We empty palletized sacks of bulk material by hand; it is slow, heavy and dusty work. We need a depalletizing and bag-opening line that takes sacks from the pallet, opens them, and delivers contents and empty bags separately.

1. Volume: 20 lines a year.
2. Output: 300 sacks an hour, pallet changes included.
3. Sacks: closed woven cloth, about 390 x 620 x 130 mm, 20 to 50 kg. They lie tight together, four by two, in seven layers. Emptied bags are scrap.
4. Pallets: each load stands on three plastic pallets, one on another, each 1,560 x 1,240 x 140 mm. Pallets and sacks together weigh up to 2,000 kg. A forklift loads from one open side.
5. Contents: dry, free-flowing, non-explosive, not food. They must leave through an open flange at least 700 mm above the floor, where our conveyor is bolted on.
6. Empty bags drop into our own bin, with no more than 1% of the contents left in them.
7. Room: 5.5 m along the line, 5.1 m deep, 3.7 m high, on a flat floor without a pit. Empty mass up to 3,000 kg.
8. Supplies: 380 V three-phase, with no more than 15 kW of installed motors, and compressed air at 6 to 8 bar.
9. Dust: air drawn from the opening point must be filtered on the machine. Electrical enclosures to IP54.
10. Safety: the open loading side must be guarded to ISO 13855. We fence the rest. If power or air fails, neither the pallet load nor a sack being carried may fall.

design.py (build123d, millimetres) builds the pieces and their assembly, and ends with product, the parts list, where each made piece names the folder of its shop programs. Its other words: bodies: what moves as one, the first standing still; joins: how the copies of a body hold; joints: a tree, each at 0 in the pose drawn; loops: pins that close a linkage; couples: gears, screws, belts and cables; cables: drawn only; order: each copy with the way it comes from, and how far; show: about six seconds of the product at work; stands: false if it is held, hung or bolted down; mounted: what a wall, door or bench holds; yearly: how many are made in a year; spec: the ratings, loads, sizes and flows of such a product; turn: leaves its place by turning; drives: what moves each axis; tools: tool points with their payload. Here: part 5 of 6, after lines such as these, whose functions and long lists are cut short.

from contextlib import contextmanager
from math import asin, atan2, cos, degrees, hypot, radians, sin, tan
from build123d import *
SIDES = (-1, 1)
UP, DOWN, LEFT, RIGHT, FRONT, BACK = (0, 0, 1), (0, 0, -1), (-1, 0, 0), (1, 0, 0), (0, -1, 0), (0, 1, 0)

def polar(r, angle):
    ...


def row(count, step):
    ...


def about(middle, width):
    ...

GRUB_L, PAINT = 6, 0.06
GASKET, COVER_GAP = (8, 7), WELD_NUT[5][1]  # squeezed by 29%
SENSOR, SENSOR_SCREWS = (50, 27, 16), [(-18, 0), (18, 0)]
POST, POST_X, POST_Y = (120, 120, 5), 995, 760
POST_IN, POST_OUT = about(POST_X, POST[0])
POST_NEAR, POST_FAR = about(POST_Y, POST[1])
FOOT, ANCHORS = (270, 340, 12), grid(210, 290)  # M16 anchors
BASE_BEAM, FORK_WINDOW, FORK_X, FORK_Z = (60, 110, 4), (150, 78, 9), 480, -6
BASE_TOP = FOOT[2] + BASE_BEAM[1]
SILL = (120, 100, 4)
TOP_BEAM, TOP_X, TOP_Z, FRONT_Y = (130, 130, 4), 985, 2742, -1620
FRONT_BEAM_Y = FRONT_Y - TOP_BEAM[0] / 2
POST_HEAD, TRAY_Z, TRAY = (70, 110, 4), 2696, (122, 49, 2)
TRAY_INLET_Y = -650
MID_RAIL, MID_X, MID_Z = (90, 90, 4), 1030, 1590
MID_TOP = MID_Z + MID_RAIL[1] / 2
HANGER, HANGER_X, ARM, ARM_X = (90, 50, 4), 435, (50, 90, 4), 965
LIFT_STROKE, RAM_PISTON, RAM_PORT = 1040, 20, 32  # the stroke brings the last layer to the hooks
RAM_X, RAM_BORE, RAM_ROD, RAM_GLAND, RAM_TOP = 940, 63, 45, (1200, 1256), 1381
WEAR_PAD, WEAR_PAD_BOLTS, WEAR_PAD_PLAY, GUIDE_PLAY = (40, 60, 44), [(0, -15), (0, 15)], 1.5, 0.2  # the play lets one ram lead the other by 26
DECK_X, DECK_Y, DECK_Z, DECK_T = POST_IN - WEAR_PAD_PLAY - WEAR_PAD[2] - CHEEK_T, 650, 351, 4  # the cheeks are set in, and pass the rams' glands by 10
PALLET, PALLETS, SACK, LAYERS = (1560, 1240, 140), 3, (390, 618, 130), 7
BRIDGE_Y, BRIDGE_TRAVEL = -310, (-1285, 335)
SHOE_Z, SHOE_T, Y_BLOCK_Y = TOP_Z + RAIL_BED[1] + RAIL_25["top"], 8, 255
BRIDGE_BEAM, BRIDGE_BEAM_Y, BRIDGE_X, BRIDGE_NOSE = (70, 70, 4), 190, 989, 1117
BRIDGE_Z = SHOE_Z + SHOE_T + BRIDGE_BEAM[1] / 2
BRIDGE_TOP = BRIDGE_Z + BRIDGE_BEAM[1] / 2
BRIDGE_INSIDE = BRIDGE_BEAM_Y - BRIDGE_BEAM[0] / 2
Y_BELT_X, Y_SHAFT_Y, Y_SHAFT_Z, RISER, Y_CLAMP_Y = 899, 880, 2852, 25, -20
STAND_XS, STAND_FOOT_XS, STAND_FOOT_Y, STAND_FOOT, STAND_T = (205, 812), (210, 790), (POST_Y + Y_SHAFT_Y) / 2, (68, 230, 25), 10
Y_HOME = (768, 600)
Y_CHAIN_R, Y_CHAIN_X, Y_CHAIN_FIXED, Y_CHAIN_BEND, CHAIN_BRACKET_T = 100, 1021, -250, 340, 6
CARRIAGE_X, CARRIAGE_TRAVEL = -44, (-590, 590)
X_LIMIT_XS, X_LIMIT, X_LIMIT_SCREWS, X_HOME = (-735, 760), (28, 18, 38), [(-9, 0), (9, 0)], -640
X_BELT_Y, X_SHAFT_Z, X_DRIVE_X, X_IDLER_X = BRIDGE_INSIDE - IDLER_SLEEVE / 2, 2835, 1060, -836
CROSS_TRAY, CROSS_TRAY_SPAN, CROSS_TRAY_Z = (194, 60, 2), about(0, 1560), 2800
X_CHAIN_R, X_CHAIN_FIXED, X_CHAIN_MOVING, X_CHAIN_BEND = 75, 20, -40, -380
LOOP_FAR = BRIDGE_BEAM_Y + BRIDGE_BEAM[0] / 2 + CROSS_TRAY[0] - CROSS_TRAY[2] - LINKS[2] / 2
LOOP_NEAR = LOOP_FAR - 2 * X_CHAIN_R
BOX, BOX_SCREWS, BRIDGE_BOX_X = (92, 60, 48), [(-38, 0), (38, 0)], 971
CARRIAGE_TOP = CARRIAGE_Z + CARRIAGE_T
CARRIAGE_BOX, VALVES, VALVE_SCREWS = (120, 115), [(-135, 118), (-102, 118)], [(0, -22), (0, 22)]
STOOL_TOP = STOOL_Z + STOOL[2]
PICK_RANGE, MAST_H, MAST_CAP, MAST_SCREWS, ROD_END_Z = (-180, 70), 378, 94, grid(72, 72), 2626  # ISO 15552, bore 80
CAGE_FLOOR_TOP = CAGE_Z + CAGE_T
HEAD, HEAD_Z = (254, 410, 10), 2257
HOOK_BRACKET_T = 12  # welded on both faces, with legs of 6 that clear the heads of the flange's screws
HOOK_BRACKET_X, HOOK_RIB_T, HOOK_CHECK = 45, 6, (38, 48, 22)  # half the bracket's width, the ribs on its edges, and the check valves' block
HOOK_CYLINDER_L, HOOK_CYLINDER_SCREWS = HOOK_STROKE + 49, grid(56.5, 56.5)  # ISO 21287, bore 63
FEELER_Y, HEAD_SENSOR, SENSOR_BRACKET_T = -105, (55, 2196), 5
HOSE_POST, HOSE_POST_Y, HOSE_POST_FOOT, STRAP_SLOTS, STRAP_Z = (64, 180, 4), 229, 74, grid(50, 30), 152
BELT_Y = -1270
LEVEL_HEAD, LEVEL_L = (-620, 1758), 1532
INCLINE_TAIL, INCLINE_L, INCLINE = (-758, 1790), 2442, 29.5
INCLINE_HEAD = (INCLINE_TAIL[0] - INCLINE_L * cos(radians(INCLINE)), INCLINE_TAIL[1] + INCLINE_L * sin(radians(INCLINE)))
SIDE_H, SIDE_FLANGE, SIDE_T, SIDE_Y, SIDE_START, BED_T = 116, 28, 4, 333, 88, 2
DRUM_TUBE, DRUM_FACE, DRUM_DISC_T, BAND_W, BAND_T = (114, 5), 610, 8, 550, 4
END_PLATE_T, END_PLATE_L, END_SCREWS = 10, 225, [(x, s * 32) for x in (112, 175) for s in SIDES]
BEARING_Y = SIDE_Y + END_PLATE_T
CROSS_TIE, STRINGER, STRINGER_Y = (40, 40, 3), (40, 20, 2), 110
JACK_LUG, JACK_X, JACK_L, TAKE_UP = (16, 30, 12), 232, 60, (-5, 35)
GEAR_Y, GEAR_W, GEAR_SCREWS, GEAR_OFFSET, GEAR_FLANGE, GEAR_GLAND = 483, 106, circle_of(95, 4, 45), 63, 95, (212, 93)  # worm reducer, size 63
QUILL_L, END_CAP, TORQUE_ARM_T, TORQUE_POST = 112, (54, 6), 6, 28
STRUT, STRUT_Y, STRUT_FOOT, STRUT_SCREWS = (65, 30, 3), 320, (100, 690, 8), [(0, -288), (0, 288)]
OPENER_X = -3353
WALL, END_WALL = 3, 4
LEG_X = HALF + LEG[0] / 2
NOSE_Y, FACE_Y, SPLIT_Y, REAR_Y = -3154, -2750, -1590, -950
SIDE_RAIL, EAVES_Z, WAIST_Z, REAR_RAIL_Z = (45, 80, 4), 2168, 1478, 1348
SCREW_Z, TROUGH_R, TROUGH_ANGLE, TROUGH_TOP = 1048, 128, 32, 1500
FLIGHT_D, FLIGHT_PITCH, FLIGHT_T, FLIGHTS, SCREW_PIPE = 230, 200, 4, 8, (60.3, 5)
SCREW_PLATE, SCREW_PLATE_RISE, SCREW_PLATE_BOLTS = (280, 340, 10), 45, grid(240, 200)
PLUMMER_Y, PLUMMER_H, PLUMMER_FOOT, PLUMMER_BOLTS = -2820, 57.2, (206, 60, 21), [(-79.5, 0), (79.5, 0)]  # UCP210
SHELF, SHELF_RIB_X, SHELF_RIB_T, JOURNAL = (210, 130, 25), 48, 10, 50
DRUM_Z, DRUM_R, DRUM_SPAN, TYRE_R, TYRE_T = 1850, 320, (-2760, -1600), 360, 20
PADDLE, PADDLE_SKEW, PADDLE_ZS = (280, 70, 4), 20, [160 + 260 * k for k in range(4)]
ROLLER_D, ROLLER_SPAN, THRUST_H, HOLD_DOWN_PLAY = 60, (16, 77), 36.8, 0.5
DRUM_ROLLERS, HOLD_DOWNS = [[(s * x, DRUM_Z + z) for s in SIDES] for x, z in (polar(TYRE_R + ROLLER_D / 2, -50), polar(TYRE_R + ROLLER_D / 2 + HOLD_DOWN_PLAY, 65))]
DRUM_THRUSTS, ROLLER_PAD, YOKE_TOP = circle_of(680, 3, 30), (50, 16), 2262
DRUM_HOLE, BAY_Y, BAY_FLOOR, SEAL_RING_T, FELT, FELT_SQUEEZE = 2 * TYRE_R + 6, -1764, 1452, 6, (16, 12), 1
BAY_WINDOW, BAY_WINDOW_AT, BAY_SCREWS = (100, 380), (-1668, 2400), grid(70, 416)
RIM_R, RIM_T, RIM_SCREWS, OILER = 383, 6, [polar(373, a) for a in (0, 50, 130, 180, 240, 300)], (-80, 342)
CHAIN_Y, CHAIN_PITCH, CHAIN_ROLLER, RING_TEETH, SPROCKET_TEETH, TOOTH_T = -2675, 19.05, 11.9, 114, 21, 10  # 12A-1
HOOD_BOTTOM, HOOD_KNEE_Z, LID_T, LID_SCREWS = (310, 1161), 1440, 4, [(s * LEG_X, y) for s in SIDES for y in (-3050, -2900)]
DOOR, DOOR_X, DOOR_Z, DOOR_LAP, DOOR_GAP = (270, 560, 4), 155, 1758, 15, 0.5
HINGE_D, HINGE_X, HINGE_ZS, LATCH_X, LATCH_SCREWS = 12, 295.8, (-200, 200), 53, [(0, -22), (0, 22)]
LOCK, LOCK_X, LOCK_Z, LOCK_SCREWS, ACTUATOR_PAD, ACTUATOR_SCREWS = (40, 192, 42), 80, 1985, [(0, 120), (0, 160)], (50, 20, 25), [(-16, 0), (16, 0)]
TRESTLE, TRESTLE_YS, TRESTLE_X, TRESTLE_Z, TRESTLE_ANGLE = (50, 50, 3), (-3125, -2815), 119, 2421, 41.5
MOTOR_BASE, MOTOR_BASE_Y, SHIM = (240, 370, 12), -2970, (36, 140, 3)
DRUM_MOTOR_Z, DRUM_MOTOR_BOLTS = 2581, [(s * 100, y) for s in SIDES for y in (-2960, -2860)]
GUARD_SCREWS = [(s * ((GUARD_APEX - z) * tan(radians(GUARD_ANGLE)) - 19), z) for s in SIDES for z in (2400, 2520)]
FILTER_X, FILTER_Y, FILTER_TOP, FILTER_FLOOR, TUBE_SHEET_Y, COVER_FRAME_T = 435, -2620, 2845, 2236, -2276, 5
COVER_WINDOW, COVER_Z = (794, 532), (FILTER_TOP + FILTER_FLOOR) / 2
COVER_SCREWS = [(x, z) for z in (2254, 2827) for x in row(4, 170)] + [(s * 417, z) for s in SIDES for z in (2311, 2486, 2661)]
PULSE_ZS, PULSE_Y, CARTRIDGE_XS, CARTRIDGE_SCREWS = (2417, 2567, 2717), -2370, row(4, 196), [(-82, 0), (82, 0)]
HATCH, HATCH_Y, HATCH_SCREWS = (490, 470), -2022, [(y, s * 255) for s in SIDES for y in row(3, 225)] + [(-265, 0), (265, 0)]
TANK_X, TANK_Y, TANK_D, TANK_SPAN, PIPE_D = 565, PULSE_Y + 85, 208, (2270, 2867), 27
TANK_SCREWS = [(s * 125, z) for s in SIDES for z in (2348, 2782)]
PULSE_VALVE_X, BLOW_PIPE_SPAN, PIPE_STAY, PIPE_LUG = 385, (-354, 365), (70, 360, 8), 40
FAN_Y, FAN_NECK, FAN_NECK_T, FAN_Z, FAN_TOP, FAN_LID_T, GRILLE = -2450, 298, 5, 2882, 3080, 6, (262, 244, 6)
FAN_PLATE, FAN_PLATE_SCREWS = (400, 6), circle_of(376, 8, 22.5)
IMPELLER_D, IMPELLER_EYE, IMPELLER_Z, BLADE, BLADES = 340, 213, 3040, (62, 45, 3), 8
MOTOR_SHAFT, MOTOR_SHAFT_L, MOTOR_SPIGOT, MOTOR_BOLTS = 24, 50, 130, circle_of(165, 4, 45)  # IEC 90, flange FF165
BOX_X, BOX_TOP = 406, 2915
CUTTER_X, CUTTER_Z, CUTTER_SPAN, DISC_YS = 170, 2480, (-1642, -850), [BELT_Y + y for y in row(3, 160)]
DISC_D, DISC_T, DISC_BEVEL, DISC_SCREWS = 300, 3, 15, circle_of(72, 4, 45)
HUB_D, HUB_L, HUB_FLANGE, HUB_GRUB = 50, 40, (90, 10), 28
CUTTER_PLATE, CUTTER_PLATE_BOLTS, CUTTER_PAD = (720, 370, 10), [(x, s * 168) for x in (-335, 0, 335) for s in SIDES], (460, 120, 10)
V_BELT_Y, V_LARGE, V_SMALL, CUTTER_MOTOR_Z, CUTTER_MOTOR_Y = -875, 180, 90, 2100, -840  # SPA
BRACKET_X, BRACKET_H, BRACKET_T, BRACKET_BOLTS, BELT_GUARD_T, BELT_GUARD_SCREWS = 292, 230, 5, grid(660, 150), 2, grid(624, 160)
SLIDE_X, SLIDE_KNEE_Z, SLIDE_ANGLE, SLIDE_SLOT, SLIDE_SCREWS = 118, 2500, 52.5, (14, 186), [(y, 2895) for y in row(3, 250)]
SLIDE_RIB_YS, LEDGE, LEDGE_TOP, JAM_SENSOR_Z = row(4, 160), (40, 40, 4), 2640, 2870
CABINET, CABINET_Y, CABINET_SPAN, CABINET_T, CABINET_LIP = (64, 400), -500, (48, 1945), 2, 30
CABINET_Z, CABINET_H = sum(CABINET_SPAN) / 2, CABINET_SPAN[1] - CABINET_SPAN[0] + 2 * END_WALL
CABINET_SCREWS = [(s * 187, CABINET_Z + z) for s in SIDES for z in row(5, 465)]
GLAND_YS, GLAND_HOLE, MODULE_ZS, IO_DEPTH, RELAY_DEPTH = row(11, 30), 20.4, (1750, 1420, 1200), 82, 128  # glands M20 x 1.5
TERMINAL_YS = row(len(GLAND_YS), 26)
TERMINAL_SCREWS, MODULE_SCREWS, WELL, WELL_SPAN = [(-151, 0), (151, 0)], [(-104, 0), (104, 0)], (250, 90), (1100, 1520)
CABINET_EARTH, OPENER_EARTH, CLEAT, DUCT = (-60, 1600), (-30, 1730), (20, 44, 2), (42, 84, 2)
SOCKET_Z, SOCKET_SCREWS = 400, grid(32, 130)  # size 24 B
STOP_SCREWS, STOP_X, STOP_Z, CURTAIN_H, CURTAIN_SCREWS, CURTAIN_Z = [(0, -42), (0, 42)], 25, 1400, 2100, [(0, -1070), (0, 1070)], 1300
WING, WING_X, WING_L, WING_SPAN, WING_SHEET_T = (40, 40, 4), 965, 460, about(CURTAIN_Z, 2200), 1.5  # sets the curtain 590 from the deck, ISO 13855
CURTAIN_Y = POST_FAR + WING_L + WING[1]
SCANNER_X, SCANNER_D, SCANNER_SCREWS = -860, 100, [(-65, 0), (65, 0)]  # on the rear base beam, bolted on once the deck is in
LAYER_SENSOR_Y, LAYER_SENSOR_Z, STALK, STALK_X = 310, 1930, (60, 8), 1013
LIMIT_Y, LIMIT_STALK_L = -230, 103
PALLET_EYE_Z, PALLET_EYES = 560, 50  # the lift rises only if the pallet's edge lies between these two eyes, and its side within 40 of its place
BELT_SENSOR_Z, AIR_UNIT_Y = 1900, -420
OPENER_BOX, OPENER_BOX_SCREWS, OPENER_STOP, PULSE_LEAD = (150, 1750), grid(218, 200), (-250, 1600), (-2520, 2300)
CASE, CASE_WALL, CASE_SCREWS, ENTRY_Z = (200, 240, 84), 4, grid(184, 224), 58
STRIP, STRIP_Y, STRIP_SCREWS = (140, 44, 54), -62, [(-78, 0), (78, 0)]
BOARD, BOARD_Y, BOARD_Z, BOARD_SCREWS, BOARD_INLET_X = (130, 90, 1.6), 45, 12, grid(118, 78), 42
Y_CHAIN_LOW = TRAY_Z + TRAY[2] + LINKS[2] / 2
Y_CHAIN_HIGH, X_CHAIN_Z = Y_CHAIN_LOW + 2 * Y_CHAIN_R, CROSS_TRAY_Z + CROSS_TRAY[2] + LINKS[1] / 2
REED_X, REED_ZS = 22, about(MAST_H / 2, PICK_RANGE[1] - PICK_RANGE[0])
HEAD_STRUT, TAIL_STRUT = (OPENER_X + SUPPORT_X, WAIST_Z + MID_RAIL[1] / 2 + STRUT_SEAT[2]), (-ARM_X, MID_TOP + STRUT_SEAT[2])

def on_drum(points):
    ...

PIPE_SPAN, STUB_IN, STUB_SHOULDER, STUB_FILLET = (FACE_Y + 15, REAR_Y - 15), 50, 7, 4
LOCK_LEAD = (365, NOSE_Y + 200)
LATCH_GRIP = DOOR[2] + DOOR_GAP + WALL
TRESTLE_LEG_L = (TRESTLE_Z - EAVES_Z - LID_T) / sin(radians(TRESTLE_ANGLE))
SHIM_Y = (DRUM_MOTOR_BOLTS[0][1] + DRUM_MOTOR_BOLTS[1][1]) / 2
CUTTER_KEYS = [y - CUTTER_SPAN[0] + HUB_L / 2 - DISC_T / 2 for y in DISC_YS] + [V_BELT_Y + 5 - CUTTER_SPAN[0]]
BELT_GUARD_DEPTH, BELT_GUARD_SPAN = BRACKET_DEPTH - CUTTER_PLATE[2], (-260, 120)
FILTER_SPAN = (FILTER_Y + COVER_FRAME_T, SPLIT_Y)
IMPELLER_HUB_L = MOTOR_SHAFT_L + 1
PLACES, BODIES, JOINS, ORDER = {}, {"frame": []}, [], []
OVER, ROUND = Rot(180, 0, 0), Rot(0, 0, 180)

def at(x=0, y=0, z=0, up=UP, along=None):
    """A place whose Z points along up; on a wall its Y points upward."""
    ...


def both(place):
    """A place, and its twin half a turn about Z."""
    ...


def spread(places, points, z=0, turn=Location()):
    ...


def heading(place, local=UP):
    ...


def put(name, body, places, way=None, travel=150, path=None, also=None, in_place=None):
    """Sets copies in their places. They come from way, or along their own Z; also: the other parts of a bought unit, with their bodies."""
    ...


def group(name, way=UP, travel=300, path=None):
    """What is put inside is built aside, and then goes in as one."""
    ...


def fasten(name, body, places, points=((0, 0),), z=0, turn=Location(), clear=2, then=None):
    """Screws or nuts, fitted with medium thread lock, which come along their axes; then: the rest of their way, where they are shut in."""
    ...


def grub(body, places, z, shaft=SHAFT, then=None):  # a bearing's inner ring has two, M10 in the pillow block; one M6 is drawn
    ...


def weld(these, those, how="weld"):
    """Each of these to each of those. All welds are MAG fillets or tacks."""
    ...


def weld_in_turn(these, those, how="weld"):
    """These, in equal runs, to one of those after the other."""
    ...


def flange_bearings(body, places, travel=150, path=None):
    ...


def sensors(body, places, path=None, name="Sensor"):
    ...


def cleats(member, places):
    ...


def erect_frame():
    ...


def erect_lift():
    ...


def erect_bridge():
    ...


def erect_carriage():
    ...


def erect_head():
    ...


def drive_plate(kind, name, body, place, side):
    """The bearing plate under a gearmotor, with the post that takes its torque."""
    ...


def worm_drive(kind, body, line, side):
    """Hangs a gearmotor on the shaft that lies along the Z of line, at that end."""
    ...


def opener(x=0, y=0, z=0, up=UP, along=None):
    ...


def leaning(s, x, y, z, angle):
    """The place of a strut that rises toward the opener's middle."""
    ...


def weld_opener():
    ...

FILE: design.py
def fit_screw_and_drum():
    pipe = opener(0, PIPE_SPAN[0], SCREW_Z, BACK, UP)
    with group("discharge screw", BACK, 1900):
        tube = put("Screw pipe", "screw", pipe)
        for k in range(FLIGHTS):
            weld(put("Screw flight", "screw", pipe * Pos(0, 0, 160 + k * FLIGHT_PITCH), travel=1650), tube)
        stub = put("Screw drive stub", "screw", opener(0, PIPE_SPAN[1], SCREW_Z, BACK, UP))
        weld(stub + put("Screw end stub", "screw", pipe * OVER), tube)
    plate = opener(0, REAR_Y + END_WALL, SCREW_Z, BACK, UP)
    weld(put("Shaft seal", "screw", plate * OVER, BACK, 250), stub, "press")  # stretched on
    drive_plate("Screw", "Screw end plate", "screw", plate, 1)
    fasten("Hex bolt M8x25", "frame", plate, [p[::-1] for p in SCREW_PLATE_BOLTS], SCREW_PLATE[2])
    flange_bearings("screw", plate * Pos(0, 0, SCREW_PLATE[2]), travel=250)
    worm_drive("Screw", "screw", plate * Pos(0, 0, SCREW_PLATE[2] - BEARING_Y), 1)
    weld(put("Screw seal", "screw", opener(0, FACE_Y - END_WALL, SCREW_Z, FRONT)), ["Screw end stub-1"], "press")  # stretched on
    block = opener(0, PLUMMER_Y, SCREW_Z, FRONT)
    put("Pillow block housing", "frame", block, also={"Pillow block inner ring": "screw"})
    fasten("Hex bolt M16x40", "frame", opener(0, PLUMMER_Y, SCREW_Z - PLUMMER_H), PLUMMER_BOLTS, PLUMMER_FOOT[2])
    grub("screw", block, -27, JOURNAL)
    for wall, s in zip(DRUM_WALLS_AT, (1, -1)):
        for place in spread([wall], DRUM_ROLLERS + HOLD_DOWNS, ROLLER_PAD[1]):
            put("Track roller", "frame", place, path=[(0, s * 20, 0), (OPENER_X - place.position.X, 0, DRUM_Z - place.position.Z), (0, -1700, 0)])
    put("Thrust ball", "frame", spread(DRUM_WALLS_AT[1:], on_drum(DRUM_THRUSTS)), travel=1600)
    felts = [opener(0, FILTER_SPAN[0], DRUM_Z, BACK), opener(0, BAY_Y, DRUM_Z, FRONT)]
    weld_in_turn(put("Bay felt", "frame", felts, in_place="wound"), ["Front bulkhead-1", "Rear bulkhead-1"], "glue")  # the strips are laid round the openings
    weld(put("Inlet felt", "frame", DRUM_WALLS_AT[1] * Pos(0, DRUM_Z), in_place="wound"), ["Partition-1"], "glue")
    drum = opener(0, DRUM_SPAN[0], DRUM_Z, BACK, UP)
    reach = THRUST_H + GUIDE_PLAY
    with group("screen drum", FRONT, 1600):
        shell = put("Drum shell", "drum", drum)
        for k, z in enumerate(PADDLE_ZS):
            weld(put("Drum paddle", "drum", [drum * Rot(0, 0, 120 * j + 45 * k) * Pos(0, DRUM_R - WALL, z) * Rot(0, PADDLE_SKEW - 90, 0) for j in range(3)], BACK, 1150), shell)
        weld(put("Drum seal ring", "drum", [felt * Pos(0, 0, FELT[1] / 2) * OVER for felt in felts], travel=200), shell)
        weld(put("Drum chain wheel", "drum", CHAIN_AT), shell)
        weld(put("Drum tyre", "drum", [opener(0, FACE_Y - END_WALL + reach + TYRE_T, DRUM_Z, FRONT), opener(0, SPLIT_Y - END_WALL - reach - TYRE_T, DRUM_Z, BACK)]), shell)
    rim = opener(0, FACE_Y - END_WALL, DRUM_Z, FRONT)
    with group("rim cover", FRONT, 500):
        put("Drum rim cover", "frame", rim)
        put("Thrust ball", "frame", spread([rim], DRUM_THRUSTS, 0, OVER))
        fasten("Nut M10", "frame", rim, DRUM_THRUSTS, RIM_T)
    fasten("Button screw M6x16", "frame", rim, RIM_SCREWS, RIM_T)


def motor_bolts(flange, plate):
    fasten("Hex bolt M10x30", "frame", flange, MOTOR_BOLTS, -plate, OVER)
    for x, y in MOTOR_BOLTS:
        fasten("Lock nut M10", "frame", flange, [(x, y)], 12, clear=-11, then=[heading(flange, (x, y, 0))])


def fit_cutters():
    shafts = {"left cutter": -CUTTER_X, "right cutter": CUTTER_X}
    for body, x in shafts.items():
        shaft = opener(x, CUTTER_SPAN[0], CUTTER_Z, BACK, UP)
        with group(body, BACK, 900):
            spindle = put("Cutter shaft", body, shaft)
            weld(put("Shaft seal", body, opener(x, SPLIT_Y - END_WALL, CUTTER_Z, BACK), FRONT), spindle, "press")  # both are stretched on
            for k, y in enumerate(DISC_YS):
                hub = opener(x, y - DISC_T / 2, CUTTER_Z, BACK, UP)
                put("Key", body, shaft * Pos(0, 0, CUTTER_KEYS[k]), UP)
                with group(f"{body} disc {k + 1}", BACK, 620):
                    put("Disc hub", body, hub)
                    put("Cutter disc", body, hub, FRONT)
                    fasten("Button screw M6x10", body, hub, DISC_SCREWS, 0, OVER)
                grub(body, hub, HUB_GRUB)
            weld(put("Shaft seal", body, opener(x, REAR_Y + END_WALL, CUTTER_Z, FRONT), BACK), spindle, "press")
        flange_bearings(body, opener(x, SPLIT_Y - END_WALL - CUTTER_PAD[2], CUTTER_Z, FRONT), path=[(0, -40, 0), (3 * x, 0, 0)])
    plate = opener(0, REAR_Y + END_WALL, CUTTER_Z, BACK)
    put("Cutter end plate", "frame", plate)
    fasten("Hex bolt M8x25", "frame", plate, CUTTER_PLATE_BOLTS, CUTTER_PLATE[2])
    for body, x in shafts.items():
        flange_bearings(body, opener(x, REAR_Y + END_WALL + CUTTER_PLATE[2], CUTTER_Z, BACK))
        put("Key", body, opener(x, CUTTER_SPAN[0] + CUTTER_KEYS[-1], CUTTER_Z, BACK, UP), UP)
        pulley = opener(x, V_BELT_Y, CUTTER_Z, BACK, UP)
        put("Cutter pulley", body, pulley)
        grub(body, pulley, 18)
    bracket = opener(0, REAR_Y + END_WALL, CUTTER_MOTOR_Z, BACK)
    with group("cutter motors", BACK):
        under = opener(0, CUTTER_MOTOR_Y - BELT_GUARD_DEPTH / 2, CUTTER_MOTOR_Z - BRACKET_H / 2, DOWN)
        weld(put("Motor bracket", "frame", bracket), put("Motor bracket floor", "frame", under))
        for body, x in shafts.items():
            motor, pulley = (opener(x, y, CUTTER_MOTOR_Z, BACK, DOWN) for y in (CUTTER_MOTOR_Y, V_BELT_Y))
            put("Cutter motor", "frame", motor, also={"Cutter motor rotor": f"{body} motor"})
            motor_bolts(motor, BRACKET_T)
            put("Motor pulley", f"{body} motor", pulley, FRONT)
            grub(f"{body} motor", pulley, 18, MOTOR_SHAFT)
    fasten("Hex bolt M8x20", "frame", bracket, BRACKET_BOLTS, BRACKET_T)
    put("Cutter belt", "frame", [opener(x, V_BELT_Y, CUTTER_MOTOR_Z, BACK, UP) for x in shafts.values()], in_place="wound")  # slipped on with the bracket raised
    guard = plate * Pos(0, 0, CUTTER_PLATE[2])
    with group("belt guard", BACK, 400):
        weld(put("Belt guard", "frame", guard), put("Belt guard lid", "frame", opener(0, CUTTER_MOTOR_Y - BELT_GUARD_DEPTH / 2, CUTTER_Z + BELT_GUARD_SPAN[1])))
    fasten("Button screw M6x10", "frame", guard, BELT_GUARD_SCREWS, BELT_GUARD_T)
    for side, turn in zip(("left", "right"), both(at())):
        slide_at = opener(0, BELT_Y) * turn
        with group(f"{side} slide", travel=800):
            weld(put("Cutting slide", "frame", slide_at), put("Slide rib", "frame", [slide_at * at(0, y, up=FRONT) for y in SLIDE_RIB_YS], heading(turn, RIGHT)))
    for wall in (opener(s * BOX_X, BELT_Y, 0, (s, 0, 0)) for s in SIDES):
        fasten("Button screw M6x12", "frame", wall, SLIDE_SCREWS, -WALL - PAINT, OVER, then=[(0, 0, 100)])
        fasten("Nut M6", "frame", wall, SLIDE_SCREWS, WALL)
    sensors("frame", opener(0, REAR_Y, JAM_SENSOR_Z, FRONT))
    put("Bay cover", "frame", BAY_COVERS_AT)
    fasten("Button screw M5x12", "frame", BAY_COVERS_AT, BAY_SCREWS, WALL)


def glands(places, wall, path):
    put("Cable gland", "frame", places)
    put("Gland nut", "frame", spread(places, [(0, 0)], -wall, OVER), path=path)


def fit_filter_and_fan():
    for x in CARTRIDGE_XS[::-1]:
        cartridges = [opener(x, TUBE_SHEET_Y, z, BACK) for z in PULSE_ZS]
        put("Filter cartridge", "frame", cartridges, path=[(0, 19, 0), THROUGH_HATCH])
        fasten("Hex bolt M6x16", "frame", cartridges, CARTRIDGE_SCREWS, 6, clear=36, then=[(0, 0, 75), THROUGH_HATCH])
    weld(put("Hatch gasket", "frame", HATCH_AT), ["Filter side-1"], "glue")
    put("Filter hatch", "frame", HATCH_AT * Pos(0, 0, COVER_GAP))
    fasten("Button screw M5x10", "frame", HATCH_AT, HATCH_SCREWS, COVER_GAP + WALL)
    put("Air tank", "frame", opener(TANK_X, TANK_Y), RIGHT)
    fasten("Hex bolt M6x16", "frame", opener(FILTER_X, TANK_Y, 0, RIGHT), TANK_SCREWS, 6)
    for k, z in enumerate(PULSE_ZS):
        with group(f"blow pipe {k + 1}", path=[(-31, 0, 0), (0, -316, 0), (1200, 0, 0)]):
            pipe = put("Blow pipe", "frame", opener(0, PULSE_Y, z))
            weld(put("Blow pipe cap", "frame", opener(BLOW_PIPE_SPAN[0], PULSE_Y, z, LEFT, BACK)), pipe)
            weld(put("Pulse valve", "frame", opener(PULSE_VALVE_X, PULSE_Y, z, RIGHT, FRONT)), pipe, "crimp")  # a compression nut and ring, which can be undone
    fasten("Hex bolt M8x16", "frame", opener(BLOW_PIPE_SPAN[0], up=RIGHT), [(PULSE_Y + PIPE_LUG, z) for z in PULSE_ZS], PIPE_STAY[2], clear=40,
           then=[(0, 0, 50), (0, -356, 0), (-400, 0, 0)])
    glands([opener(FILTER_X, *PULSE_LEAD, RIGHT)], WALL, [(-60, 0, 0), (0, -125, 0), (400, 0, 0)])
    weld(put("Filter cover gasket", "frame", COVER_AT * Pos(0, COVER_Z), path=[(0, -8, 0), (-1000, 0, 0)]), ["Cover frame-1"], "glue")
    put("Filter cover", "frame", COVER_AT * Pos(0, 0, COVER_GAP), path=[(0, -4, 0), (0, 0, 15), (-1000, 0, 0)])
    fasten("Button screw M5x10", "frame", COVER_AT, COVER_SCREWS, COVER_GAP + WALL)
    plate = opener(0, FAN_Y, FAN_TOP)
    hub = plate * Pos(0, 0, FAN_PLATE[1] - IMPELLER_HUB_L)
    with group("fan"):
        put("Fan motor plate", "frame", plate)
        put("Fan motor", "frame", plate * Pos(0, 0, FAN_PLATE[1]), also={"Fan motor rotor": "impeller"})
        motor_bolts(plate * Pos(0, 0, FAN_PLATE[1]), FAN_PLATE[1])
        with group("impeller", DOWN):  # balanced after welding; the spots ground off are not drawn
            disc = put("Impeller disc", "impeller", opener(0, FAN_Y, IMPELLER_Z))
            weld(put("Impeller hub", "impeller", hub), disc)
            vane = at((IMPELLER_D - BLADE[0]) / 2, 0, IMPELLER_Z - BLADE[1] / 2, FRONT)
            vanes = put("Impeller vane", "impeller", [opener(0, FAN_Y) * Rot(0, 0, 360 * k / BLADES) * vane for k in range(BLADES)], DOWN)
            weld(vanes, disc + put("Impeller shroud", "impeller", opener(0, FAN_Y, IMPELLER_Z - BLADE[1], DOWN)))
        put("Impeller cap", "impeller", hub * OVER)
        fasten("Hex bolt M8x20", "impeller", hub * OVER, z=END_CAP[1])
        grub("impeller", hub, HUB_GRUB, MOTOR_SHAFT)
    fasten("Hex bolt M6x12", "frame", plate, FAN_PLATE_SCREWS, FAN_PLATE[1])


def fit_hood():
    lid_top, base_z = EAVES_Z + LID_T, TRESTLE_Z + TRESTLE[1] / 2
    with group("bag hood", FRONT, 500):
        lid = put("Hood lid", "frame", opener(0, 0, EAVES_Z))
        sides = put("Hood side", "frame", [opener(0, (NOSE_Y + FACE_Y - END_WALL) / 2) * turn for turn in both(at())], DOWN)
        header = put("Hood header", "frame", opener(0, NOSE_Y + SIDE_RAIL[0] / 2, EAVES_Z - SIDE_RAIL[1] / 2), FRONT)
        weld(sides + header, lid + put("Hood front", "frame", opener(0, NOSE_Y, 0, FRONT)))
        weld(sides, header)
        legs = put("Trestle leg", "frame", [leaning(s, TRESTLE_X + polar(TRESTLE_LEG_L, TRESTLE_ANGLE)[0], y, lid_top, TRESTLE_ANGLE) for y in TRESTLE_YS for s in SIDES], UP)
        weld(legs, lid)
        bars = put("Trestle bar", "frame", [opener(-TRESTLE_X, y, TRESTLE_Z, RIGHT, UP) for y in TRESTLE_YS], UP)
        weld_in_turn(legs, bars)
        weld(put("Motor base", "frame", opener(0, MOTOR_BASE_Y, base_z)), bars)
        for s, side in zip(SIDES, ("left", "right")):
            knuckles, actuator = [opener(s * HINGE_X, HINGE_Y, DOOR_Z + z) for z in HINGE_ZS], opener(s * LOCK_X, DOOR_Y, LOCK_Z, BACK)
            weld(put("Hinge lower half", "frame", knuckles, FRONT), ["Hood front-1"])
            with group(f"{side} door", path=[(0, 0, 25), (-5 * s, 0, 0), (0, -100, 0)]):
                door = put("Door", f"{side} door", opener(s * DOOR_X, DOOR_Y, DOOR_Z, FRONT, (s, 0, 0)))
                weld(door, put("Hinge upper half", f"{side} door", knuckles, (s, 0, 0)) + put("Actuator pad", f"{side} door", actuator))
                put("Lock actuator", f"{side} door", actuator * Pos(0, 0, ACTUATOR_PAD[2]))
                fasten("Cap screw M5x16", f"{side} door", actuator, ACTUATOR_SCREWS, ACTUATOR_PAD[2] + 4)
        locks = [opener(s * LOCK_X, NOSE_Y + SIDE_RAIL[0], LOCK_Z, BACK) for s in SIDES]
        put("Door lock", "frame", locks)
        fasten("Cap screw M5x16", "frame", locks, LOCK_SCREWS, 8)
        glands([opener(*LOCK_LEAD, lid_top)], LID_T, [(0, 0, -20), (0, 300, 0)])
        for s, side in zip(SIDES, ("left", "right")):
            latch = opener(s * LATCH_X, DOOR_Y - DOOR[2], DOOR_Z, FRONT, (s, 0, 0))
            put("Latch housing", f"{side} door", latch, also={"Latch spindle": f"{side} latch"})
            fasten("Cap screw M4x12", f"{side} door", latch, LATCH_SCREWS, 8)
            put("Latch tongue", f"{side} latch", latch * Pos(0, 0, -LATCH_GRIP), BACK)
            fasten("Button screw M5x10", f"{side} latch", latch, z=-LATCH_GRIP - 3, turn=OVER)
    fasten("Hex bolt M8x16", "frame", opener(), LID_SCREWS, lid_top)
    put("Oiler", "frame", opener(0, FACE_Y - END_WALL - RIM_T, DRUM_Z, FRONT) * Pos(OILER), travel=450)
    weld_in_turn(put("Tube plug", "frame", [opener(s * LEG_X, NOSE_Y, EAVES_Z - SIDE_RAIL[1] / 2, FRONT) for s in SIDES]), ["Eaves rail-1", "Eaves rail-2"], "press")
    shaft = opener(0, CHAIN_Y, DRUM_MOTOR_Z, FRONT)
    put("Motor shim", "frame", [opener(0, SHIM_Y, base_z + MOTOR_BASE[2]) * place for place in both(at(DRUM_MOTOR_BOLTS[-1][0]))])
    with group("drum drive", FRONT, 600):
        put("Drum gearmotor", "frame", shaft, also={"Drum gearmotor output": "drum sprocket"})
        put("Drum sprocket", "drum sprocket", shaft * Rot(0, 0, 90), BACK)
        grub("drum sprocket", shaft * Rot(0, 0, 90), 20, 28)
    fasten("Hex bolt M12x35", "frame", opener(), DRUM_MOTOR_BOLTS, base_z + MOTOR_BASE[2] + SHIM[2] + 20)
    put("Drum chain", "frame", CHAIN_AT, in_place="wound")  # laid round open and closed with a connecting link
    rim = opener(0, FACE_Y - END_WALL, 0, FRONT)
    with group("chain guard", path=[(0, 0, 100), (0, -800, 0)]):
        weld(put("Chain guard", "frame", opener()), put("Guard rim", "frame", rim))
    fasten("Button screw M6x16", "frame", rim, GUARD_SCREWS, WALL)


@contextmanager
def conveyor(kind, origin, length, ties, drive_side, take_up):
    """One belt conveyor on the bench; origin lies in its head roller's middle, X toward the tail."""
    name = kind.lower()
    ends = {f"{name} head roller": origin, f"{name} tail roller": origin * Pos(length, 0) * Rot(0, 180, 0)}

    def side(s, place):
        with group(f"{name} {'rear' if s > 0 else 'front'} side", (0, s, 0)):
            channel = put(f"{kind} side", "frame", place * Pos(0, SIDE_Y))
            weld(put("Tapped plate", "frame", [end * at(0, s * (SIDE_Y - SIDE_T), 0, (0, -s, 0), RIGHT) for end in ends.values()]), channel)
        return channel

    sides = side(1, origin)
    cross = put("Cross tie", "frame", [origin * Pos(length / 2 + x, 0, (SIDE_H - CROSS_TIE[1]) / 2 - STRINGER[1]) for x in row(ties, (length - 600) / (ties - 1))], FRONT)
    sides = sides + side(-1, origin * OVER)
    stringers = put("Bed stringer", "frame", [origin * Pos(length / 2, s * STRINGER_Y, (SIDE_H - STRINGER[1]) / 2) for s in SIDES]) if kind == "Level" else []
    weld(cross + put(f"{kind} bed", "frame", origin * Pos(length / 2, 0, SIDE_H / 2)), sides + stringers)
    jacks = [ends[f"{name} {take_up} roller"] * at(JACK_X, s * SIDE_Y, 0, RIGHT, (0, s, 0)) for s in (1, -1)]
    weld_in_turn(put("Jack lug", "frame", jacks[:1], BACK) + put("Jack lug", "frame", jacks[1:], FRONT), sides)
    yield sides
    for k, (body, end) in enumerate(ends.items()):
        line = end * at(up=FRONT)
        faces = [line * OVER, line]
        for s, face in zip(SIDES, faces):
            plate = face * Pos(0, 0, SIDE_Y)
            if s == drive_side and not k:
                drive_plate("Belt", "Bearing plate", body, plate, s)
            else:
                put("Bearing plate", "frame", plate, travel=250)
            fasten("Hex bolt M8x25", "frame", plate, END_SCREWS, END_PLATE_T)
            if s < 0:
                with group(body, FRONT, 900):
                    shaft = put("Tail shaft" if k else "Head shaft", body, faces[drive_side > 0])
                    discs = put("Roller disc", body, spread(faces, [(0, 0)], DRUM_FACE / 2 - DRUM_DISC_T), travel=260)
                    tube = put("Roller tube", body, line, travel=900)
                    weld(discs, shaft + tube)
                    weld(put("Roller lagging", body, line, in_place="wound"), tube, "glue")
        flange_bearings(body, [face * Pos(0, 0, BEARING_Y) for face in faces], travel=250)
    fasten(f"Set screw M8x{JACK_L}", "frame", jacks, [(7, 0)], END_PLATE_L - JACK_X + JACK_L)
    put(f"{kind} belt", "frame", origin, in_place="wound")  # drawn through open and spliced in place


def erect_conveyors():
    feet = [at(s * HANGER_X, BELT_Y + j * (STRUT_Y + 5), MID_TOP + HANGER[1]) for j in (1, -1) for s in SIDES]
    with group("level conveyor", path=[(0, 0, 20), (0, 35, 0), (-2100, 0, 0)]), conveyor("Level", LEVEL_AT, LEVEL_L, 4, 1, "tail") as sides:
        weld_in_turn(put("Level foot", "frame", feet, DOWN), sides)
    fasten("Cap screw M10x16", "frame", feet, z=-HANGER[2], turn=OVER, clear=60)
    worm_drive("Belt", "level head roller", LEVEL_AT * at(up=FRONT), 1)
    soles = [at(HEAD_STRUT[0], BELT_Y, HEAD_STRUT[1]), at(TAIL_STRUT[0], BELT_Y, TAIL_STRUT[1], along=LEFT)]
    with group("inclined conveyor", path=[(-20, 0, 60), (0, -2600, 0)]), conveyor("Incline", INCLINE_AT, INCLINE_L, 4, -1, "head") as sides:
        cleats(sides[:1], [INCLINE_AT * at(x, SIDE_Y, -23, BACK, UP) for x in (550, 950, 1350, 1750)])
        for name, (x, seat), sole in zip(("Head strut", "Tail strut"), (HEAD_STRUT, TAIL_STRUT), soles):
            struts = put(name, "frame", [at(x, BELT_Y + s * STRUT_Y, seat + STRUT_FOOT[2]) for s in (1, -1)], DOWN)
            weld_in_turn(struts, sides)
            weld(put("Strut foot", "frame", sole, DOWN), struts)
    fasten("Hex bolt M8x16", "frame", soles, STRUT_SCREWS, STRUT_FOOT[2], clear=40, then=[(-80, 0, 0)])
    worm_drive("Belt", "incline head roller", INCLINE_AT * at(up=FRONT), -1)
    sensors("frame", [at(s * HANGER_X, FRONT_Y, BELT_SENSOR_Z, BACK) for s in SIDES])


def fit_electrics():
    for k, name in enumerate(("Terminal rail", "Io station", "Safety relay")):
        seat = CABINET_AT * Pos(0, MODULE_ZS[k], CABINET_T - WELL[1] * (k > 0))
        put(name, "frame", seat, travel=200)
        fasten("Cap screw M5x16", "frame", seat, MODULE_SCREWS if k else TERMINAL_SCREWS, 7, clear=160)
    put("Base connector", "frame", SOCKET_AT)
    fasten("Cap screw M4x16", "frame", SOCKET_AT, SOCKET_SCREWS, 8)
    glands([at(CABINET_X, CABINET_Y + y, CABINET_SPAN[1] + END_WALL) for y in GLAND_YS], END_WALL, [(0, 0, -20), (-150, 0, 0)])
    weld(put("Cabinet gasket", "frame", CABINET_AT * Pos(0, CABINET_Z, CABINET[0])), ["Cabinet body-1"], "glue")
    put("Cabinet cover", "frame", CABINET_AT * Pos(0, 0, CABINET[0] + COVER_GAP))
    fasten("Button screw M5x10", "frame", CABINET_AT, CABINET_SCREWS, CABINET[0] + COVER_GAP + WALL)
    stops = [at(POST_X + STOP_X, POST_FAR, STOP_Z, BACK), opener(OPENER_STOP[0], REAR_Y + END_WALL, OPENER_STOP[1], BACK)]
    put("Emergency stop box", "frame", stops, also={"Emergency stop button": "frame"})
    for stop, screw in zip(stops, ("M5x16", "M5x20")):
        fasten(f"Cap screw {screw}", "frame", stop, STOP_SCREWS, 8)
    curtains = [at(s * WING_X, CURTAIN_Y, CURTAIN_Z, BACK) for s in SIDES]
    for name, places, screws, screw in (("Light curtain", curtains, CURTAIN_SCREWS, "M5x16"),
                                        ("Laser scanner", SCANNER_AT, SCANNER_SCREWS, "M5x16"),
                                        ("Reset button", RESET_AT, STOP_SCREWS, "M5x16"),
                                        ("Air service unit", SIDE_TIE_AT * Pos(0, AIR_UNIT_Y, ARM[1] / 2), STOP_SCREWS, "M4x12"),
                                        ("Opener terminal box", CASE_AT, OPENER_BOX_SCREWS, "M5x20")):
        put(name, "frame", places)
        fasten(f"Cap screw {screw}", "frame", places, screws, 8)
    for name, y, z, t, screws, screw in (("Pulse timer board", BOARD_Y, BOARD_Z, BOARD[2], BOARD_SCREWS, "M4x10"), ("Terminal strip", STRIP_Y, BOARD_Z, CASE_WALL, STRIP_SCREWS, "M4x12"),
                                         ("Opener terminal lid", 0, CASE[2], CASE_WALL, CASE_SCREWS, "M4x12")):
        put(name, "frame", CASE_AT * Pos(0, y, z))
        fasten(f"Cap screw {screw}", "frame", CASE_AT * Pos(0, y, z), screws, t, clear=CASE[2])
    sensors("frame", LAYER_SENSORS_AT + PALLET_EYES_AT)
    sensors("frame", LIFT_LIMITS_AT, [(10, 0, 0), (0, 70, 0), (-200, 0, 0)])


def load_pallet():
    under = ["Deck plate-1"]
    for k in range(PALLETS):
        pallet = put("Pallet", "deck", at(0, 0, DECK_Z + k * PALLET[2]), BACK, 1600)
        weld(pallet, under, "rests")
        under = pallet
    for k in range(LAYERS):
        z = DECK_Z + PALLETS * PALLET[2] + k * SACK[2]
        layer = [sack for y in row(2, SACK[1] + 2) for sack in put("Sack", "deck", [at(x, y, z) for x in row(4, SACK[0] + 2)], BACK, 1600)]
        weld_in_turn(layer, under, "rests")
        under = layer

POWER_PACK_AT, SIDE_TIE_AT = at(-MID_X, 430, BASE_TOP), at(POST_OUT - ARM[0] / 2, 0, MID_Z)
CABINET_AT, CABINET_X = at(-POST_OUT, CABINET_Y, 0, LEFT), -POST_OUT - CABINET[0] / 2
SOCKET_AT = at(CABINET_X, CABINET_Y + CABINET[1] / 2, SOCKET_Z, BACK)
Y_HOME_AT = at(*Y_HOME, TOP_Z + STALK[1], along=BACK)
LIFT_LIMITS_AT = [at(-STALK_X, LIMIT_Y, FOOT[2] + SILL[1] + LIMIT_STALK_L, RIGHT), at(-STALK_X, LIMIT_Y, MID_Z - ARM[1] / 2 - LIMIT_STALK_L, RIGHT, FRONT)]
PALLET_EYES_AT = [at(-STALK_X, -y, PALLET_EYE_Z, RIGHT, DOWN) for y in about(PALLET[1] / 2, PALLET_EYES)]
STANDS_AT = [at(s * x, Y_SHAFT_Y, Y_SHAFT_Z, (s, 0, 0)) for x in STAND_XS for s in SIDES]
Y_IDLERS_AT = [at(s * Y_BELT_X, FRONT_BEAM_Y, Y_SHAFT_Z, RIGHT) for s in SIDES]
X_DRIVE_AT, X_IDLER_AT = at(X_DRIVE_X, BRIDGE_Y + BRIDGE_INSIDE, X_SHAFT_Z, FRONT), at(X_IDLER_X, BRIDGE_Y + X_BELT_Y, X_SHAFT_Z, FRONT)
MAST_AT, LAYER_SENSORS_AT = at(CARRIAGE_X, BRIDGE_Y), both(at(STALK_X, LAYER_SENSOR_Y, LAYER_SENSOR_Z, LEFT))
LEVEL_AT, INCLINE_AT = at(LEVEL_HEAD[0], BELT_Y, LEVEL_HEAD[1]), at(INCLINE_HEAD[0], BELT_Y, INCLINE_HEAD[1]) * Rot(0, INCLINE, 0)
DRUM_WALLS_AT, CHAIN_AT = [opener(0, FACE_Y, 0, BACK), opener(0, SPLIT_Y - END_WALL, 0, FRONT)], opener(0, CHAIN_Y, DRUM_Z, FRONT, UP)
THROUGH_HATCH, CASE_AT = (-1000, 0, 0), opener(OPENER_BOX[0], REAR_Y + END_WALL, OPENER_BOX[1], BACK)
HATCH_AT, COVER_AT = opener(-FILTER_X, HATCH_Y, PULSE_ZS[1], LEFT), opener(0, FILTER_Y, 0, FRONT)
BAY_COVERS_AT = [opener(s * FILTER_X, *BAY_WINDOW_AT, (s, 0, 0)) for s in SIDES]
DOOR_Y, HINGE_Y = NOSE_Y - WALL - DOOR_GAP, NOSE_Y - WALL - HINGE_D / 2
SCANNER_AT = at(SCANNER_X, POST_FAR + BASE_BEAM[0] / 2, BASE_TOP)
RESET_AT = at(WING_X + WING[0] / 2, CURTAIN_Y - WING[1] / 2, STOP_Z, RIGHT)

erect_frame()
erect_lift()
erect_bridge()
erect_carriage()
erect_head()
with group("opener housing", LEFT, 500):
    weld_opener()
fit_screw_and_drum()
fit_cutters()
erect_conveyors()
fit_filter_and_fan()
fit_hood()
fit_electrics()
load_pallet()


def copies(name, piece):
    return [place * piece for place in PLACES[name]]


# ---------------------------------------------------------------- Cables and hoses
# Both moving loops run in the energy chains, and fixed runs are strapped to the members they follow; straps are not drawn
CABLES = []
AIR, EARTH, RUBBER = "#3b8fe0 plastic", "#9ac422 plastic", "black rubber"
LEAD, CABLE_BEND = 4.5, 4.2  # sensor lead, bend radius in diameters
LANE_X, LANE_Y, GLAND_TOP = POST_IN + 40, 10 - POST_NEAR, CABINET_SPAN[1] + 80


def cable(d, *course, finish=RUBBER):
    """A cable through corners (x, y, z) or (x, y, z, radius), which it rounds; a body's name stands before the corners that it carries."""
    owners, corners, radii, body = [], [], [], "frame"
    for item in course:
        if isinstance(item, str):
            body = item
        else:
            owners.append(body)
            corners.append(Vector(item[:3]))
            radii.append(item[3] if len(item) > 3 else CABLE_BEND * d)
    ways = [(b - a).normalized() for a, b in zip(corners, corners[1:])]
    marks = [(owners[0], corners[0], ways[0])]
    for owner, corner, r, before, after in zip(owners[1:], corners[1:], radii[1:], ways, ways[1:]):
        cut = r * tan(radians(before.get_angle(after) / 2))
        marks += [(owner, corner - before * cut, before), (owner, corner + after * cut, after)]
    marks.append((body, corners[-1], ways[-1]))
    CABLES.append({"d": d, "finish": finish, "through": [[owner, [round(v, 1) for v in p], [round(v, 3) for v in way]] for owner, p, way in marks]})


def on(place, *corners):
    return [tuple((place * Pos(corner)).position) for corner in corners]


def gland(k, top=GLAND_TOP, dx=0, dy=0):
    """From the terminal rail up through a gland."""
    return [(CABINET_X + dx, CABINET_Y + ys[k] + dy, z) for ys, z in ((TERMINAL_YS, MODULE_ZS[0] + 30), (GLAND_YS, CABINET_SPAN[1] - 40), (GLAND_YS, top))]


def lane(k, z, dx=0, dy=0):
    """From a gland over and down to the back of the middle rail."""
    start = gland(k, GLAND_TOP - dx, dx, dy)
    _, y, top = start[-1]
    return [*start, (-LANE_X - dx, y, top), (-LANE_X - dx, y, z), (-LANE_X - dx, LANE_Y, z)]


def up_the_incline(z, leaves):
    return on(INCLINE_AT, (1880, SIDE_Y + 9, z), (leaves, SIDE_Y + 9, z))


def bridge_loop(k):
    """Up the right post, along the tray and back over the carriage motor, in the left, middle or right lane of the chain."""
    post, inlet, x, r = POST_X - 19 + 18 * k, MID_X + 18 * k, Y_CHAIN_X + 12 * k, Y_CHAIN_R - 4
    return [(post, LANE_Y, TRAY_Z - 260), (inlet, LANE_Y, TRAY_Z - 100), (inlet, LANE_Y, TRAY_Z - 40), (inlet, TRAY_INLET_Y + 10, Y_CHAIN_LOW), (x, -450, Y_CHAIN_LOW),
            (x, Y_CHAIN_BEND + r, Y_CHAIN_LOW, r), "bridge", (x, Y_CHAIN_BEND + r, Y_CHAIN_HIGH, r)]


def carriage_loop(x, z):
    """From the bridge's right end along the cross tray, round and back to the carriage."""
    near, far, r = BRIDGE_Y + LOOP_NEAR, BRIDGE_Y + LOOP_FAR, X_CHAIN_R - 4
    return [(x, far, z + 20), (CROSS_TRAY_SPAN[1] + 60, far, z + 20), (CROSS_TRAY_SPAN[1] - 30, far, z), (X_CHAIN_BEND - r, far, z, r), "carriage", (X_CHAIN_BEND - r, near, z, r)]


def wire_frame():
    beside, behind = -TOP_X - 7, POST_Y + TOP_BEAM[0] / 2 + 32
    for d, k, dx, z, socket in ((10, 8, 0, TOP_Z - 38, 130), (7, 9, -3, TOP_Z - 27, 170)):  # bridge servo: power and brake, encoder
        y, bow = CABINET_Y + GLAND_YS[k], Y_SHAFT_Y + socket + 47
        cable(d, *gland(k, dx=dx), (beside, y, 2150), (beside, y, z), (beside, behind, z), (-880, behind, z), (-780, behind - 24, z),
              (-240, behind - 24, z), (0, bow, z), (0, bow, Y_SHAFT_Z + socket), (0, Y_SHAFT_Y + 104, Y_SHAFT_Z + socket))
    (x, y, z), low = on(Y_HOME_AT, (SENSOR[0] / 2, 0, SENSOR[2] / 2))[0], TOP_Z - 16
    cable(LEAD, *gland(9, dx=4), (beside - 7, -360, 2150), (beside - 7, -360, low), (beside - 7, behind, low), (-880, behind, low), (-780, behind - 24, low),
          (x + 65, behind - 24, low, 15), (x + 65, behind - 24, z, 15), (x + 65, y + 60, z), (x, y + 30, z), (x, y, z))  # bridge home
    for dx, dy, limit in ((3, 3, LIFT_LIMITS_AT[1]), (-3, 3, LIFT_LIMITS_AT[0])):  # lift limits
        (x, y, z), start, fall = on(limit, (0, 0, SENSOR[2] / 2))[0], gland(7, 2000 - dx, dx, dy), ARM[0] + 4 - POST_OUT
        cable(LEAD, *start, (fall, y + 75 - dx, start[-1][2]), (fall, y + 75 - dx, z), (x, y + SENSOR[0] / 2, z))
    (x, near, z), (_, far, _) = (on(eye, (0, 0, SENSOR[2] / 2))[0] for eye in PALLET_EYES_AT)
    cable(LEAD, *gland(7, 2070, -3, -3), (fall, far, 2070), (fall, far, z + 100), (x, far, z + SENSOR[0] / 2))  # pallet eyes
    cable(LEAD, (x, far + SENSOR[1] / 2, z), (x, near - SENSOR[1] / 2, z))
    z = MID_TOP + 110
    cable(LEAD, *lane(7, MID_Z - 1, 3, -3), (POST_IN - 60, LANE_Y, MID_Z - 1), (MID_X, -560, z), (MID_X, AIR_UNIT_Y - 30, z))  # dump valve and pressure switch
    x, y, z = on(LEVEL_AT, (GEAR_GLAND[0], -GEAR_Y - GEAR_GLAND[1], GEAR_OFFSET - 20))[0]
    cable(9, *lane(2, MID_TOP + 25), (x + 55, LANE_Y, MID_TOP + 25), (x + 55, y, MID_TOP + 25), (x + 55, y, z), (x, y, z))  # level belt
    for s in SIDES:  # belt sensors
        x, y, z = s * (HANGER_X - 52), FRONT_Y + SENSOR[2] / 2, MID_TOP + 9 + 3 * s
        cable(LEAD, *lane(3, z, 3 * s, -3), (x, LANE_Y, z), (x, FRONT_Y - 15, z), (x, y, BELT_SENSOR_Z), (s * (HANGER_X - SENSOR[0] / 2), y, BELT_SENSOR_Z))
    eye, inside, outside, back = STALK_X - SENSOR[2] / 2, POST_OUT - ARM[0] - 4, POST_OUT + 6, POST_FAR + 22
    cable(LEAD, *gland(6, 2060, 3, 3), (-eye, -LAYER_SENSOR_Y, 2060), (-eye, -LAYER_SENSOR_Y, LAYER_SENSOR_Z + SENSOR[1] / 2))  # layer sensors
    cable(LEAD, *lane(6, MID_Z - 10, 3, -3), (inside, LANE_Y, MID_Z - 10), (inside, LAYER_SENSOR_Y, MID_Z - 10),
          (eye, LAYER_SENSOR_Y, LAYER_SENSOR_Z - SENSOR[1] / 2))
    y, z, arm = CABINET_Y + GLAND_YS[3] + 3, MID_TOP + 5, WING_X + WING[0] / 2 + 4

    def round_post(s, z):
        return [(s * outside, POST_NEAR - 20, z), (s * outside, back, z)]

    def to_curtain(s):
        return [(s * arm, back + 100, MID_Z), (s * arm, CURTAIN_Y, MID_Z), (s * (WING_X + 15), CURTAIN_Y + 18, MID_Z)]

    cable(LEAD, *gland(3, 2000, -3, 3), (-MID_X, y, 2000), (-MID_X, y, z), (-MID_X, POST_NEAR - 100, z), *round_post(-1, z), *to_curtain(-1))  # left curtain
    end = on(SCANNER_AT, (-SCANNER_D / 2, 0, 40))[0]
    cable(LEAD, *gland(3, 1990, 3, 3), (-MID_X - 6, y, 1990), (-MID_X - 6, y, z), (-MID_X - 6, POST_NEAR - 100, z), (-outside - 6, POST_NEAR - 20, z),
          (-outside - 6, end[1], z), (-outside - 6, *end[1:]), end)  # laser scanner
    x, far, top = on(RESET_AT, (0, 34, 22))[0]
    cable(LEAD, (x, back + 8, top), (x, back + 8, MID_Z - 10), (x, far, MID_Z - 10), (x, far, top))  # from the stop button's box on to the reset button
    for low, dy, end in ((1568, -3, to_curtain(1)), (1561, 3, [(POST_X + STOP_X, back, STOP_Z + up) for up in (90, 34)])):  # right curtain, stop button
        cable(LEAD, *lane(6, low, -3, dy), (POST_IN, LANE_Y, low), (POST_X - 15, LANE_Y + 15, z - dy + 3), (outside, LANE_Y + 15, z - dy + 3), *round_post(1, z - dy + 3), *end)
    cable(11, *gland(10), (CABINET_X, -250, GLAND_TOP), (CABINET_X, -250, 900), *on(POWER_PACK_AT, (-20, -108, 778), (-20, -108, 690)))  # power pack
    port, low = BASE_TOP + RAM_PORT, BASE_TOP + 10
    along_base = [(s * x, y, z) for s in SIDES for x, y, z in [(850, -530, low), (780, 9 - POST_FAR, BASE_TOP - 11)][::-s]]
    cable(14, *on(POWER_PACK_AT, (-30, -65, 505)), (-MID_X - 30, 0, BASE_TOP + 505), (-MID_X - 30, 0, port), (-RAM_X - 48, 0, port))  # oil to the rams
    cable(14, *on(POWER_PACK_AT, (10, -65, 505), (10, -180, 505), (0, -180, 10)), (-MID_X, -530, low), *along_base,
          (MID_X + 20, -530, low), (MID_X + 20, -160, low), (MID_X + 20, 0, port), (RAM_X + 48, 0, port))


def wire_bridge():
    left, middle, high = BRIDGE_BOX_X - BOX[0] / 2, BRIDGE_Y - BRIDGE_BEAM_Y, Y_CHAIN_HIGH
    rear, level = middle + BOX[1] / 2, BRIDGE_TOP + 20
    for d, k, z, track in ((12, 4, 1618, 1), (10, 5, 1600, 0)):  # servo power and brake; encoders, bus and 24 V
        up, x = bridge_loop(track), Y_CHAIN_X + 12 * track
        cable(d, *lane(k, z), (up[0][0], LANE_Y, z), *up, (x, BRIDGE_Y - 10, high), (x - 30, rear + 40, level), (x - 30, rear, level))
    for d, x, socket in ((9, 964, 140), (7, 952, 180)):  # carriage servo: power and brake, encoder
        end = on(X_DRIVE_AT, (-54, 0, -socket))[0]
        cable(d, "bridge", (x, rear, level), (x, end[1] - 65, level), (x, *end[1:]), end)
    y, z, (far, near) = BRIDGE_Y - BRIDGE_INSIDE + SENSOR[2] / 2, BRIDGE_TOP + 6, X_LIMIT_XS
    cable(LEAD, "bridge", (left, middle + 22, z), (left - 55, middle + 22, z), (left - 100, y, z), (X_HOME + 120, y, z), (X_HOME + 60, y, BRIDGE_Z + 15), (X_HOME + SENSOR[0] / 2, y, BRIDGE_Z + 15))
    cable(LEAD, "bridge", (left, middle + 14, z), (left - 60, middle + 14, z), (left - 105, y - 8, z), (far, y - 8, z), (far, middle + X_LIMIT[1] / 2, z))  # limit switches
    cable(LEAD, "bridge", (left, middle, z), (near + X_LIMIT[0] / 2, middle, z))
    for d, x, z, into in ((9, 930, X_CHAIN_Z - 13, 135), (8, 940, X_CHAIN_Z, 112)):  # to the carriage: turn servo; bus and 24 V
        cable(d, "bridge", (x, rear, level), (x, -50, level), *carriage_loop(x, z),
              *on(MAST_AT, (into, LOOP_NEAR, z), (into, LOOP_NEAR, CARRIAGE_TOP + 22), (into, CARRIAGE_BOX[1] + BOX[0] / 2, CARRIAGE_TOP + 22)))
    (x, y), z, up = VALVES[1], X_CHAIN_Z + 13, bridge_loop(-1)
    cable(8, *on(SIDE_TIE_AT, (12, AIR_UNIT_Y - 30, 170), (12, -560, 170)), (up[0][0], LANE_Y, MID_Z + 170), *up,
          (Y_CHAIN_X - 12, BRIDGE_Y + 50, high), (938, BRIDGE_Y + 50, high), (938, -50, high), *carriage_loop(950, z),
          *on(MAST_AT, (80, LOOP_NEAR, z), (80, LOOP_NEAR, CARRIAGE_TOP + 12), (80, y, CARRIAGE_TOP + 12), (x + 13, y, CARRIAGE_TOP + 12)), finish=AIR)


def wire_mast():
    (pick, y), (hooks, _), wall = *VALVES, CARRIAGE_BOX[0] - BOX[1] / 2

    def lead(d, *course, finish=RUBBER):
        cable(d, "carriage", *[item if isinstance(item, str) else on(MAST_AT, item)[0] for item in course], finish=finish)

    lead(8, (pick + 13, y, CARRIAGE_TOP + 12), (hooks - 13, y, CARRIAGE_TOP + 12), finish=AIR)
    for x, coil, z in ((pick, y + 38, CARRIAGE_TOP + 60), (hooks, y + 33, CARRIAGE_TOP + 52)):  # valve coils
        lead(LEAD, (wall, coil, z - 28), (wall - 30, coil, z - 28), (0, coil, z), (x, coil, z), (x, coil, CARRIAGE_TOP + 30))
    for s, x in zip(SIDES, (pick, hooks)):  # on to each valve's second coil
        lead(LEAD, *[(x + s * out, y + along, CARRIAGE_TOP + 24) for out, along in ((11, 40), (34, 40), (34, -40), (11, -40))])
    for z, x, behind in zip(REED_ZS, (100, 112), (MAST_CAP / 2 + 38, MAST_CAP / 2 + 50)):  # pick cylinder's reed switches
        lead(LEAD, (x, behind, CARRIAGE_TOP + BOX[2]), (x, behind, STOOL_TOP + 14), (REED_X, behind, STOOL_TOP + 14), (REED_X, behind, STOOL_TOP + z), (REED_X, MAST_CAP / 2, STOOL_TOP + z))
    ports, low, high = CARRIAGE_TOP + 32, STOOL_TOP + 16, STOOL_TOP + MAST_H - 16
    lead(10, (pick, y - 8, ports), (pick, y - 8, low), (-10, y - 8, low), (-10, MAST_CAP / 2, low), finish=AIR)  # pick cylinder
    lead(10, (pick, y + 8, ports), (pick, y + 8, low), (10, y + 8, low), (10, 94, low + 80), (10, 94, high), (10, MAST_CAP / 2, high), finish=AIR)
    socket, under = CAGE_FLOOR_TOP + 218, HEAD_Z - 18
    lead(7, (wall, 78, CARRIAGE_TOP + 38), (0, 78, CARRIAGE_TOP + 38), (0, 78, SHOE_Z), (0, 160, 2720), "cage", (0, 160, 2400), (0, 90, 2400), (0, 90, socket), (0, 48, socket))  # turn servo

    def slack(x):
        """A hanging double bight, which gives for the stroke and the turn."""
        return [(x, 85, SHOE_Z), (x, 120, 2740), "head", (x, 120, 2370), (x, 176, 2370), (x, 176, 2480), (x, HOSE_POST_Y + 3, 2480), (x, HOSE_POST_Y + 3, under)]

    for x, port, z in ((-14, y - 8, CARRIAGE_TOP + 60), (-7, y + 8, CARRIAGE_TOP + 52)):  # hook cylinder
        lead(6, (hooks, port, ports), (hooks, port, CARRIAGE_TOP + 60), (x, 85, z), *slack(x), (x, HOOK_BRACKET_T / 2 + HOOK_CYLINDER_L + HOOK_CHECK[2], under), finish=AIR)
    lead(LEAD, (wall, 85, CARRIAGE_TOP + 30), (7, 85, CARRIAGE_TOP + 30), *slack(7), (7, 120, under + 8), (-72, 106, under + 8),
         (-72, -40, HEAD_Z - 4), (0, -40, HEAD_Z - 4), (0, FEELER_Y + 10, HEAD_Z - 4))
    lead(LEAD, (wall, 85, CARRIAGE_TOP + 22), (13, 85, CARRIAGE_TOP + 22), *slack(13), (13, 112, under), (72, 102, under), (72, -208, under), (72, -208, HEAD_SENSOR[1] + SENSOR[1] / 2))
    lead(LEAD, (wall, 85, CARRIAGE_TOP + 14), (19, 85, CARRIAGE_TOP + 14), *slack(19), (19, HOOK_BRACKET_T / 2 + HOOK_CYLINDER_L, under))  # both of the hook cylinder's reed switches


def wire_cabinet():
    rail, station, relay = MODULE_ZS
    x, rear = CABINET_X - 8, CABINET_Y + CABINET[1] / 2
    for d, y, z in ((16, 110, 30), (12, 130, -30)):  # from the base connector: power; encoders, bus and 24 V
        cable(d, (CABINET_X, rear, SOCKET_Z + z), (CABINET_X, CABINET_Y + y - 5, SOCKET_Z + z),
              (CABINET_X, CABINET_Y + y + 30, 900), (CABINET_X, CABINET_Y + y + 30, 1550), (CABINET_X, CABINET_Y + y, rail - 30))
    for y in (-50, 0):  # 24 V and bus; inputs and outputs
        cable(10, (x, CABINET_Y + y, rail - 30), (x, CABINET_Y + y, station), (WELL[1] - CABINET_T - IO_DEPTH - POST_OUT, CABINET_Y + y, station))
    cable(8, *on(CABINET_AT, (130, rail - 30, 25), (130, relay, 25), (90, relay, 25)))  # stop circuit
    across, high = CABINET_EARTH
    cable(5, *on(CABINET_AT, (across, rail - 30, 25), (across, rail - 55, 25), (across, high + 30, 8.5), (across, high + 7, 8.5)), finish=EARTH)
